**Hand-over after the customer visit: guide bushing for a plunge router**

The customer sells hand-held plunge routers to joiners and keen amateurs. They need a guide bushing (copying ring) that latches into the router's base and follows the edge of a template while the cutter works through it. It is used for worktop joints, hinge recesses and repeated cut-outs. It is a cheap accessory, 20,000 a year.

**Router side, fixed.** The base has a conical seat, 85 mm across and 2 mm deep, which supports a ring only at its rim. Nothing but the guide itself may stand proud of the sole. Two opposite openings, 17 mm deep from the sole, each take a part 10 mm wide and 2 mm thick, with its outer face 41 mm from the spindle axis. A sprung catch in each needs a 5 x 6 mm opening to drop into, the 6 mm running along the axis, centred 9.5 mm behind the sole. A catch may pull with 30 N.

**Template side, fixed.** Trade size 30 mm, +0/-0.1, right up to the sole, because template edges are square. Templates are 9 mm thick or more. The ring must not touch the work, and we want at least 6 mm of guiding height.

**Targets**
- Cutters up to 25 mm, clear by 0.75 mm all round.
- Guide within 0.1 mm of the seat's axis.
- At least 800 mm² open for chips and air besides the cutter's hole.
- No lasting bend under 150 N sideways on the guide, or 200 N along the axis on one side of its end, when someone leans on the router.
- Fits and releases without tools, and cannot turn in use.
- Under 100 g.
- No rust in a damp toolbox; resin is wiped off with solvent.

The maker is a metal-pressing works. Tooling must pay for itself within a few years, and there is no labour for fitting or adjusting each ring.

## Design

**What the seat and the template leave open**

The router fixes most of the outside: an 85 mm rim, 2 mm of depth, and two tongues with openings for the catches. The template fixes a 30 mm collar. I am left with the metal between them, and with how the collar grows out of a thin disc.

Two loads matter. Sideways, 150 N at the collar's end acts 9 mm above the middle of the disc, which gives 1,350 Nmm of tipping. The seat takes one side and the catches hold the other, so a push along the line of the catches loads one of them with about 17 N (1,350/79), less than the 30 N I must allow anyway, though any lift from the seat's cone comes on top. The harder case is 200 N along the axis on one side of the lip. The seat supports only the rim, so the disc must carry that load out to its rim in bending.

**One piece or two**

Turning the ring from solid needs a bar 85 mm across and 23 mm long. That is about 1 kg of steel for a part that must weigh under 100 g, so it is out for a cheap accessory.

A stamped disc with a turned tube pressed into it looks simple. But the disc is only 2 mm thick, and 1,350 Nmm over a 2 mm fit means about 675 N at each end of the joint. It would need welding: a bead on the front would sit where the template's edge has to touch, and one on the back is still an extra operation on every ring.

Moulded glass-filled nylon would be quick to make. Even with the chip openings cut back to the 800 mm² minimum, 2 mm webs would be about 16 mm wide and see some 135 N/mm² under the 200 N load. Damp nylon breaks at about that stress, and moulding is not this maker's trade.

So I make the whole ring from one piece of 2 mm cold-rolled stainless steel, 1.4301, with the collar drawn out of the disc and the tongues bent from it. At 20,000 a year press tools are worth having, and there is nothing to assemble.

**Getting 8 mm of collar out of 2 mm sheet**

With 9 mm templates, a collar standing 8 mm above the disc stays 1 mm clear of the work. The bore is 27 mm, which leaves 1 mm a side round a 25 mm cutter and a 1.5 mm wall.

The obvious way to raise it is to punch a hole and flange the edge up. The sheet inside the 30 mm circle holds about 1,410 mm³. The finished collar and the metal below it take about 1,225 mm³. That leaves a starting hole of only 11 mm, to be opened about 2.5 times, before any stock for turning. I expect the punched edge to split.

Instead I gather metal first. Three draws, with punches of 46, 35 and 27 mm, raise a boss about 9 mm deep. A 20 mm hole is punched in its floor and flanged out to 27 mm, only 1.35 times. The wall is ironed to 1.7 mm, so the lathe has 0.2 mm a side to take off. The back of the bore keeps a 2.5 mm radius where the metal flows round.

**A square template edge against a round root**

The collar needs a radius at its root, but on a flat disc a 0.4 mm radius would hold a square template edge away from the collar. I therefore turn a shallow dish round it, 38 mm across and sloping 5 degrees, which is 0.35 mm deep at the collar. The 0.4 mm root radius sits in the dish, and at the level of the disc's face it stands out only 0.01 mm a side. The drawing carries the nominal 30 mm, and the lathe is set to 29.95 mm. With that trace of radius, and no plating to add to it, it reaches about 29.97 mm at the face.

The price is a thinner neck: 1.37 mm between the root radius and the bore's rounded entry. The press coins this corner before turning, which hardens it.

**Chip openings against stiffness**

Four curved slots, 8 mm wide on a 56 mm circle, give 983 mm². They also let the user see the cut. I centre them at 45 degrees to the tongues, so that solid webs run out to the tongues. A slot centred behind a tongue would leave about 4.1 mm of metal beside the bend reliefs; this way there is 5.6 mm.

The webs are 11.15 mm wide at their narrowest. Treating the rim as four equal supports in line with the webs, the nearest carries 200/4 + 200 x 15/85 = 85 N. Over 16.2 mm from the rim to the web's narrowest point, on a section modulus of 11.15 x 2²/6 = 7.4 mm³, that is about 186 N/mm². Towards a tongue there is no seat straight behind the web, so the load goes round past the bend reliefs, where I estimate 175 N/mm². That path is softer, so the other two webs carry more than an equal share: at the extreme 135 N, or 295 N/mm². Soft DC01 may yield at 140, and the flat webs and reliefs get too little hardening in the press to count on. So the sheet is stainless steel 1.4301, left unplated, which yields at no less than 230 N/mm² as bought. It costs more and is harder on the tools, and the draws, flanging and turning have to be tried in it.

Shorter slots, at the 800 mm² minimum, would bring the webs to about 135 N/mm², or 215 at that extreme. The collar's root would still need its cold work, because I estimate 260 N/mm² at its surface. So I keep the larger chip openings, unless the true sharing takes the webs past 230 N/mm²; then the slots must be shortened. Because of the root, the ring must not be annealed.

**Tongues that the catches can hold**

The springs are in the router, so the tabs can be rigid. Each is 10 mm wide, bent with a 1 mm inside radius, and reaches 15 mm behind the disc's face. The 5 x 6 mm window goes right through. It starts 3.5 mm beyond the bend and leaves 2.5 mm of metal at the tip. A 30 N pull on that strip gives 30 x 5/4 = 37.5 Nmm on 2.1 mm³, or 18 N/mm². The tip corners have a 2 mm radius to lead the tab into its opening.

The tabs must stand inside the 85 mm circle, so the disc has two flats, 78 mm apart. With a full round rim, the reliefs beside each bend would be about 6.5 mm deep; from the flats they are 3.5 mm. Their floors are round and lie 2.5 mm inside the bend line, so the bend does not tear into the disc. The rim still meets the seat over two arcs of about 130 degrees, enough to centre it in every direction.

**From coil to packed ring**

After the draws, the press punches the pilot hole, slots and outline. It then flanges the collar, bends the tabs and coins the root, and cam punches cut the windows last. One chucking on the rim faces the lip, turns the collar and dish, and breaks the lip's edges. Because the jaws grip the same rim that the seat centres, the collar is cut true to the surface that locates it. Tumbling takes off the burrs; the curved edges of rim and slots on the work side are rounded 0.5 mm. Gauging follows; the stainless needs no plating.

No parts are bought in. The user pushes the ring in, tabs first, until both catches click, then pulls on it as a check. Either way round is the same.

**Check against the brief**

- **Seat and catches:** met on the drawing for the tabs, 82 mm over their outer faces. Lying flush isn't shown: the 85 x 2 mm disc has a straight rim, so it stands proud unless the cone is 85 mm across at its floor. I want a router base measured, and the rim sized to it, before tools are cut.
- **Collar size:** to be tested. The lathe's 29.95 mm gives about 29.97 mm at the disc's face, which leaves only 0.03 mm for tool wear.
- **Template:** met. There is 1 mm to the work and about 7.7 mm of full guiding height.
- **Cutter clearance:** 1 mm a side on the drawing; 0.8 mm with the bore 0.2 mm small and the axis 0.1 mm out. Not yet shown in production, as the bore is left as pressed: it must lie within 0.15 mm of the seat's axis, or be turned with the collar.
- **Axis within 0.1 mm:** to be tested on first samples.
- **Chip opening:** met, 983 mm².
- **150 N sideways:** to be tested. With the push square to the line of the catches, the seat bears on one web with 1,350/42.5 = 32 N, which bends it to about 70 N/mm² (32 N x 16.2 mm / 7.4 mm³), but the root needs proof, and the cone's lift must be worked out against the catches' pull.
- **200 N on the lip:** to be tested. This is the weak spot: the webs' 186 N/mm² and the reliefs' 175 stay below the 230 at which the stainless yields, but assume that the webs share evenly. I must calculate the true sharing before release, and shorten the slots if it takes the webs past 230. The root, at about 260, relies on cold work, which varies with coil and tools; if trial pressings aren't hard enough there, the bore's entry radius must shrink to thicken the neck.
- **No tools, no turning:** met for turning, as the tabs' edges stop rotation. Pushing in and release depend on the router's own catches, so both are to be tested on a router base; if the square edges across the tabs' tips snag, they need a bevel.
- **Mass:** met, 72 g (about 9,130 mm³ of steel), so a lighter metal is not needed.
- **Rust and solvent:** to be tested. Zinc on DC01 would wear where the collar rubs, and the steel under it would then rust. Stainless has no coating to lose.
- **Low price and payback of the tools:** not costed. Tool quotes and the cost per ring, turning included, are needed first.

design.py (build123d, millimetres) builds the pieces and their assembly, and ends with product, the parts list, where each made piece names the folder of its shop programs. Its other words: order: each copy with the way it comes from, and how far; stands: false if it is held, hung or bolted down; mounted: what a wall, door or bench holds; part_of: the larger machine; yearly: how many are made in a year; spec: the ratings, loads, sizes and flows of such a product.

FILE: design.py
"""Latch-in guide bushing for a plunge router: one steel pressing, its collar drawn, flanged and turned."""
from math import radians, tan

from build123d import *


# Disc; its rim centres in the router's seat, a size of the router maker's own
SHEET = 2
DISC_D = 85
ACROSS_FLATS = 78
FLAT_BLEND_R = 5
CORNER_R = 1
ROLL_OVER = 0.5  # punching and tumbling round the cut edges on the face that slides on the template

# Collar: the trade size 30 of routing templates, for cutters up to 25
COLLAR_D = 30
BORE_D = 27
COLLAR_H = 8
LIP_CHAMFER = 0.2
BORE_CHAMFER = 0.3
ROOT_R = 0.4
ENTRY_R = 2.5  # the bore's entry on the back, coined to leave 1.4 of cold-worked metal at the root
LAND_D = 38  # smooth ring, turned with the collar
LAND_SLOPE = 5  # dished, to sink the root's radius clear of a sharp template edge

# Chip slots
SLOT_COUNT = 4
SLOT_CIRCLE_D = 56
SLOT_W = 8
SLOT_ARC = 50  # between the centres of the ends
SLOT_TO_TAB = 45

TAB_W = 10
TAB_H = 15
OVER_TABS = 82
BEND_R = 1
TIP_R = 2
WINDOW_W = 5
WINDOW_H = 6
WINDOW_TO_TIP = 2.5
NOTCH_R = 1.5
NOTCH_DEPTH = 3.5
NOTCH_FLARE = 15

LAND_DEPTH = (LAND_D - COLLAR_D) / 2 * tan(radians(LAND_SLOPE))
BEND_Y = OVER_TABS / 2 - SHEET - BEND_R
WINDOW_Z = WINDOW_TO_TIP + WINDOW_H / 2 - TAB_H


def disc_outline():
    """The disc with two flats, and a relief notch on each side of each tab's root."""
    flat, side = ACROSS_FLATS / 2, TAB_W / 2
    floor = flat - NOTCH_DEPTH
    floor_w = NOTCH_R * (1 + tan(radians(45 - NOTCH_FLARE / 2)))
    mouth_w = floor_w + NOTCH_DEPTH * tan(radians(NOTCH_FLARE))
    with BuildSketch() as notches:
        with BuildLine():
            end = CenterArc((side + NOTCH_R, floor + NOTCH_R), NOTCH_R, 180, 180 - NOTCH_FLARE)
            Polyline(end @ 1, (side + mouth_w, flat), (0, flat), (0, BEND_Y), (side, BEND_Y), end @ 0)
        make_face()
        mirror(about=Plane.YZ)
        mirror(about=Plane.XZ)
    with BuildSketch() as disc:
        Circle(DISC_D / 2)
        Rectangle(2 * DISC_D, ACROSS_FLATS, mode=Mode.INTERSECT)
        fillet(disc.vertices().filter_by(lambda v: abs(v.Y) > floor), FLAT_BLEND_R)
        add(notches.sketch, mode=Mode.SUBTRACT)
        rows = disc.vertices().filter_by_position(Axis.X, -TAB_W, TAB_W).group_by(Axis.Y)
        fillet(rows[0] + rows[-1], CORNER_R)
    return disc.sketch


def slots():
    with BuildLine() as middle:
        CenterArc((0, 0), SLOT_CIRCLE_D / 2, SLOT_TO_TAB - SLOT_ARC / 2, SLOT_ARC)
    with BuildSketch() as pattern:
        with PolarLocations(0, SLOT_COUNT):
            SlotArc(middle.edge(), SLOT_W)
    return pattern.sketch


def latch_tab():
    """The tab on +y, bent away from the collar."""
    outer_r = BEND_R + SHEET
    with BuildPart() as tab:
        with BuildSketch(Plane.YZ):
            with Locations((BEND_Y, -outer_r)):
                Circle(outer_r)
                Circle(BEND_R, mode=Mode.SUBTRACT)
                Rectangle(outer_r, outer_r, align=Align.MIN, mode=Mode.INTERSECT)
            with Locations((OVER_TABS / 2, -outer_r)):
                Rectangle(SHEET, TAB_H - outer_r, align=Align.MAX)
        extrude(amount=TAB_W / 2, both=True)
        fillet(tab.edges().filter_by(Axis.Y).group_by(Axis.Z)[0], TIP_R)
        with BuildSketch(Plane.XZ.offset(-OVER_TABS / 2)):
            with Locations((0, WINDOW_Z)):
                Rectangle(WINDOW_W, WINDOW_H)
        extrude(amount=SHEET, mode=Mode.SUBTRACT)
    return tab.part


def collar_section():
    """Half section of the collar and its dished land."""
    bore, outside, land = BORE_D / 2, COLLAR_D / 2, LAND_D / 2
    entry, root, lip, mouth = (bore, -SHEET), (outside, -LAND_DEPTH), (outside, COLLAR_H), (bore, COLLAR_H)
    with BuildSketch(Plane.XZ) as half:
        Polygon(entry, (land, -SHEET), (land, 0), root, lip, mouth, align=None)
        fillet(half.vertices().sort_by_distance(entry)[0], ENTRY_R)
        fillet(half.vertices().sort_by_distance(root)[0], ROOT_R)
        chamfer(half.vertices().sort_by_distance(lip)[0], LIP_CHAMFER)
        chamfer(half.vertices().sort_by_distance(mouth)[0], BORE_CHAMFER)
    return half.sketch


def make_guide_ring():
    """The face toward the work lies at z = 0, the collar above it, the tabs below."""
    with BuildPart() as ring:
        with BuildSketch():
            add(disc_outline())
            add(slots(), mode=Mode.SUBTRACT)
        extrude(amount=-SHEET)
        tab = latch_tab()
        with PolarLocations(0, 2):
            add(tab)
        face = ring.faces().sort_by(Axis.Z)[-1]
        fillet(face.edges().filter_by(GeomType.CIRCLE), ROLL_OVER)
        Hole(LAND_D / 2)
        revolve(collar_section(), Axis.Z)
    return ring.part


if __name__ == "__main__":
    assembly = Compound(children=[
        Location((0, 0, TAB_H), (0, 0, -SLOT_TO_TAB)) * make_guide_ring(),  # Guide ring-1
    ])

product = {
    "name": "Router guide bushing 30 x 27",
    "yearly": 20000,
    "pieces": {
        "Guide ring": {"folder": "guide_ring", "material": "stainless steel 1.4301", "finish": "stainless steel"},
    },
    "order": [{"put": ["Guide ring-1"]}],
    "stands": False,
    "mounted": ["Guide ring-1"],  # held by the router's seat at the rim and its two catches in the windows
    "part_of": "plunge router",
    "spec": {
        "size": [DISC_D, DISC_D, TAB_H + COLLAR_H],
        "grams": 72,
        "mates": [["Guide ring-1", "router template collar 30"],
                  ["Guide ring-1", "router base seat 85"],
                  ["Guide ring-1", "router base latch tabs"]],
        "loads": [  # run hard against the template; the router leant on while it stands on one side of the lip
            {"on": "Guide ring-1", "newtons": 150, "way": [0, 1, 0], "at": [0, -COLLAR_D / 2, TAB_H + COLLAR_H / 2]},
            {"on": "Guide ring-1", "newtons": 200, "way": [0, 0, -1], "at": [0, -COLLAR_D / 2, TAB_H + COLLAR_H]},
        ],
    },
}
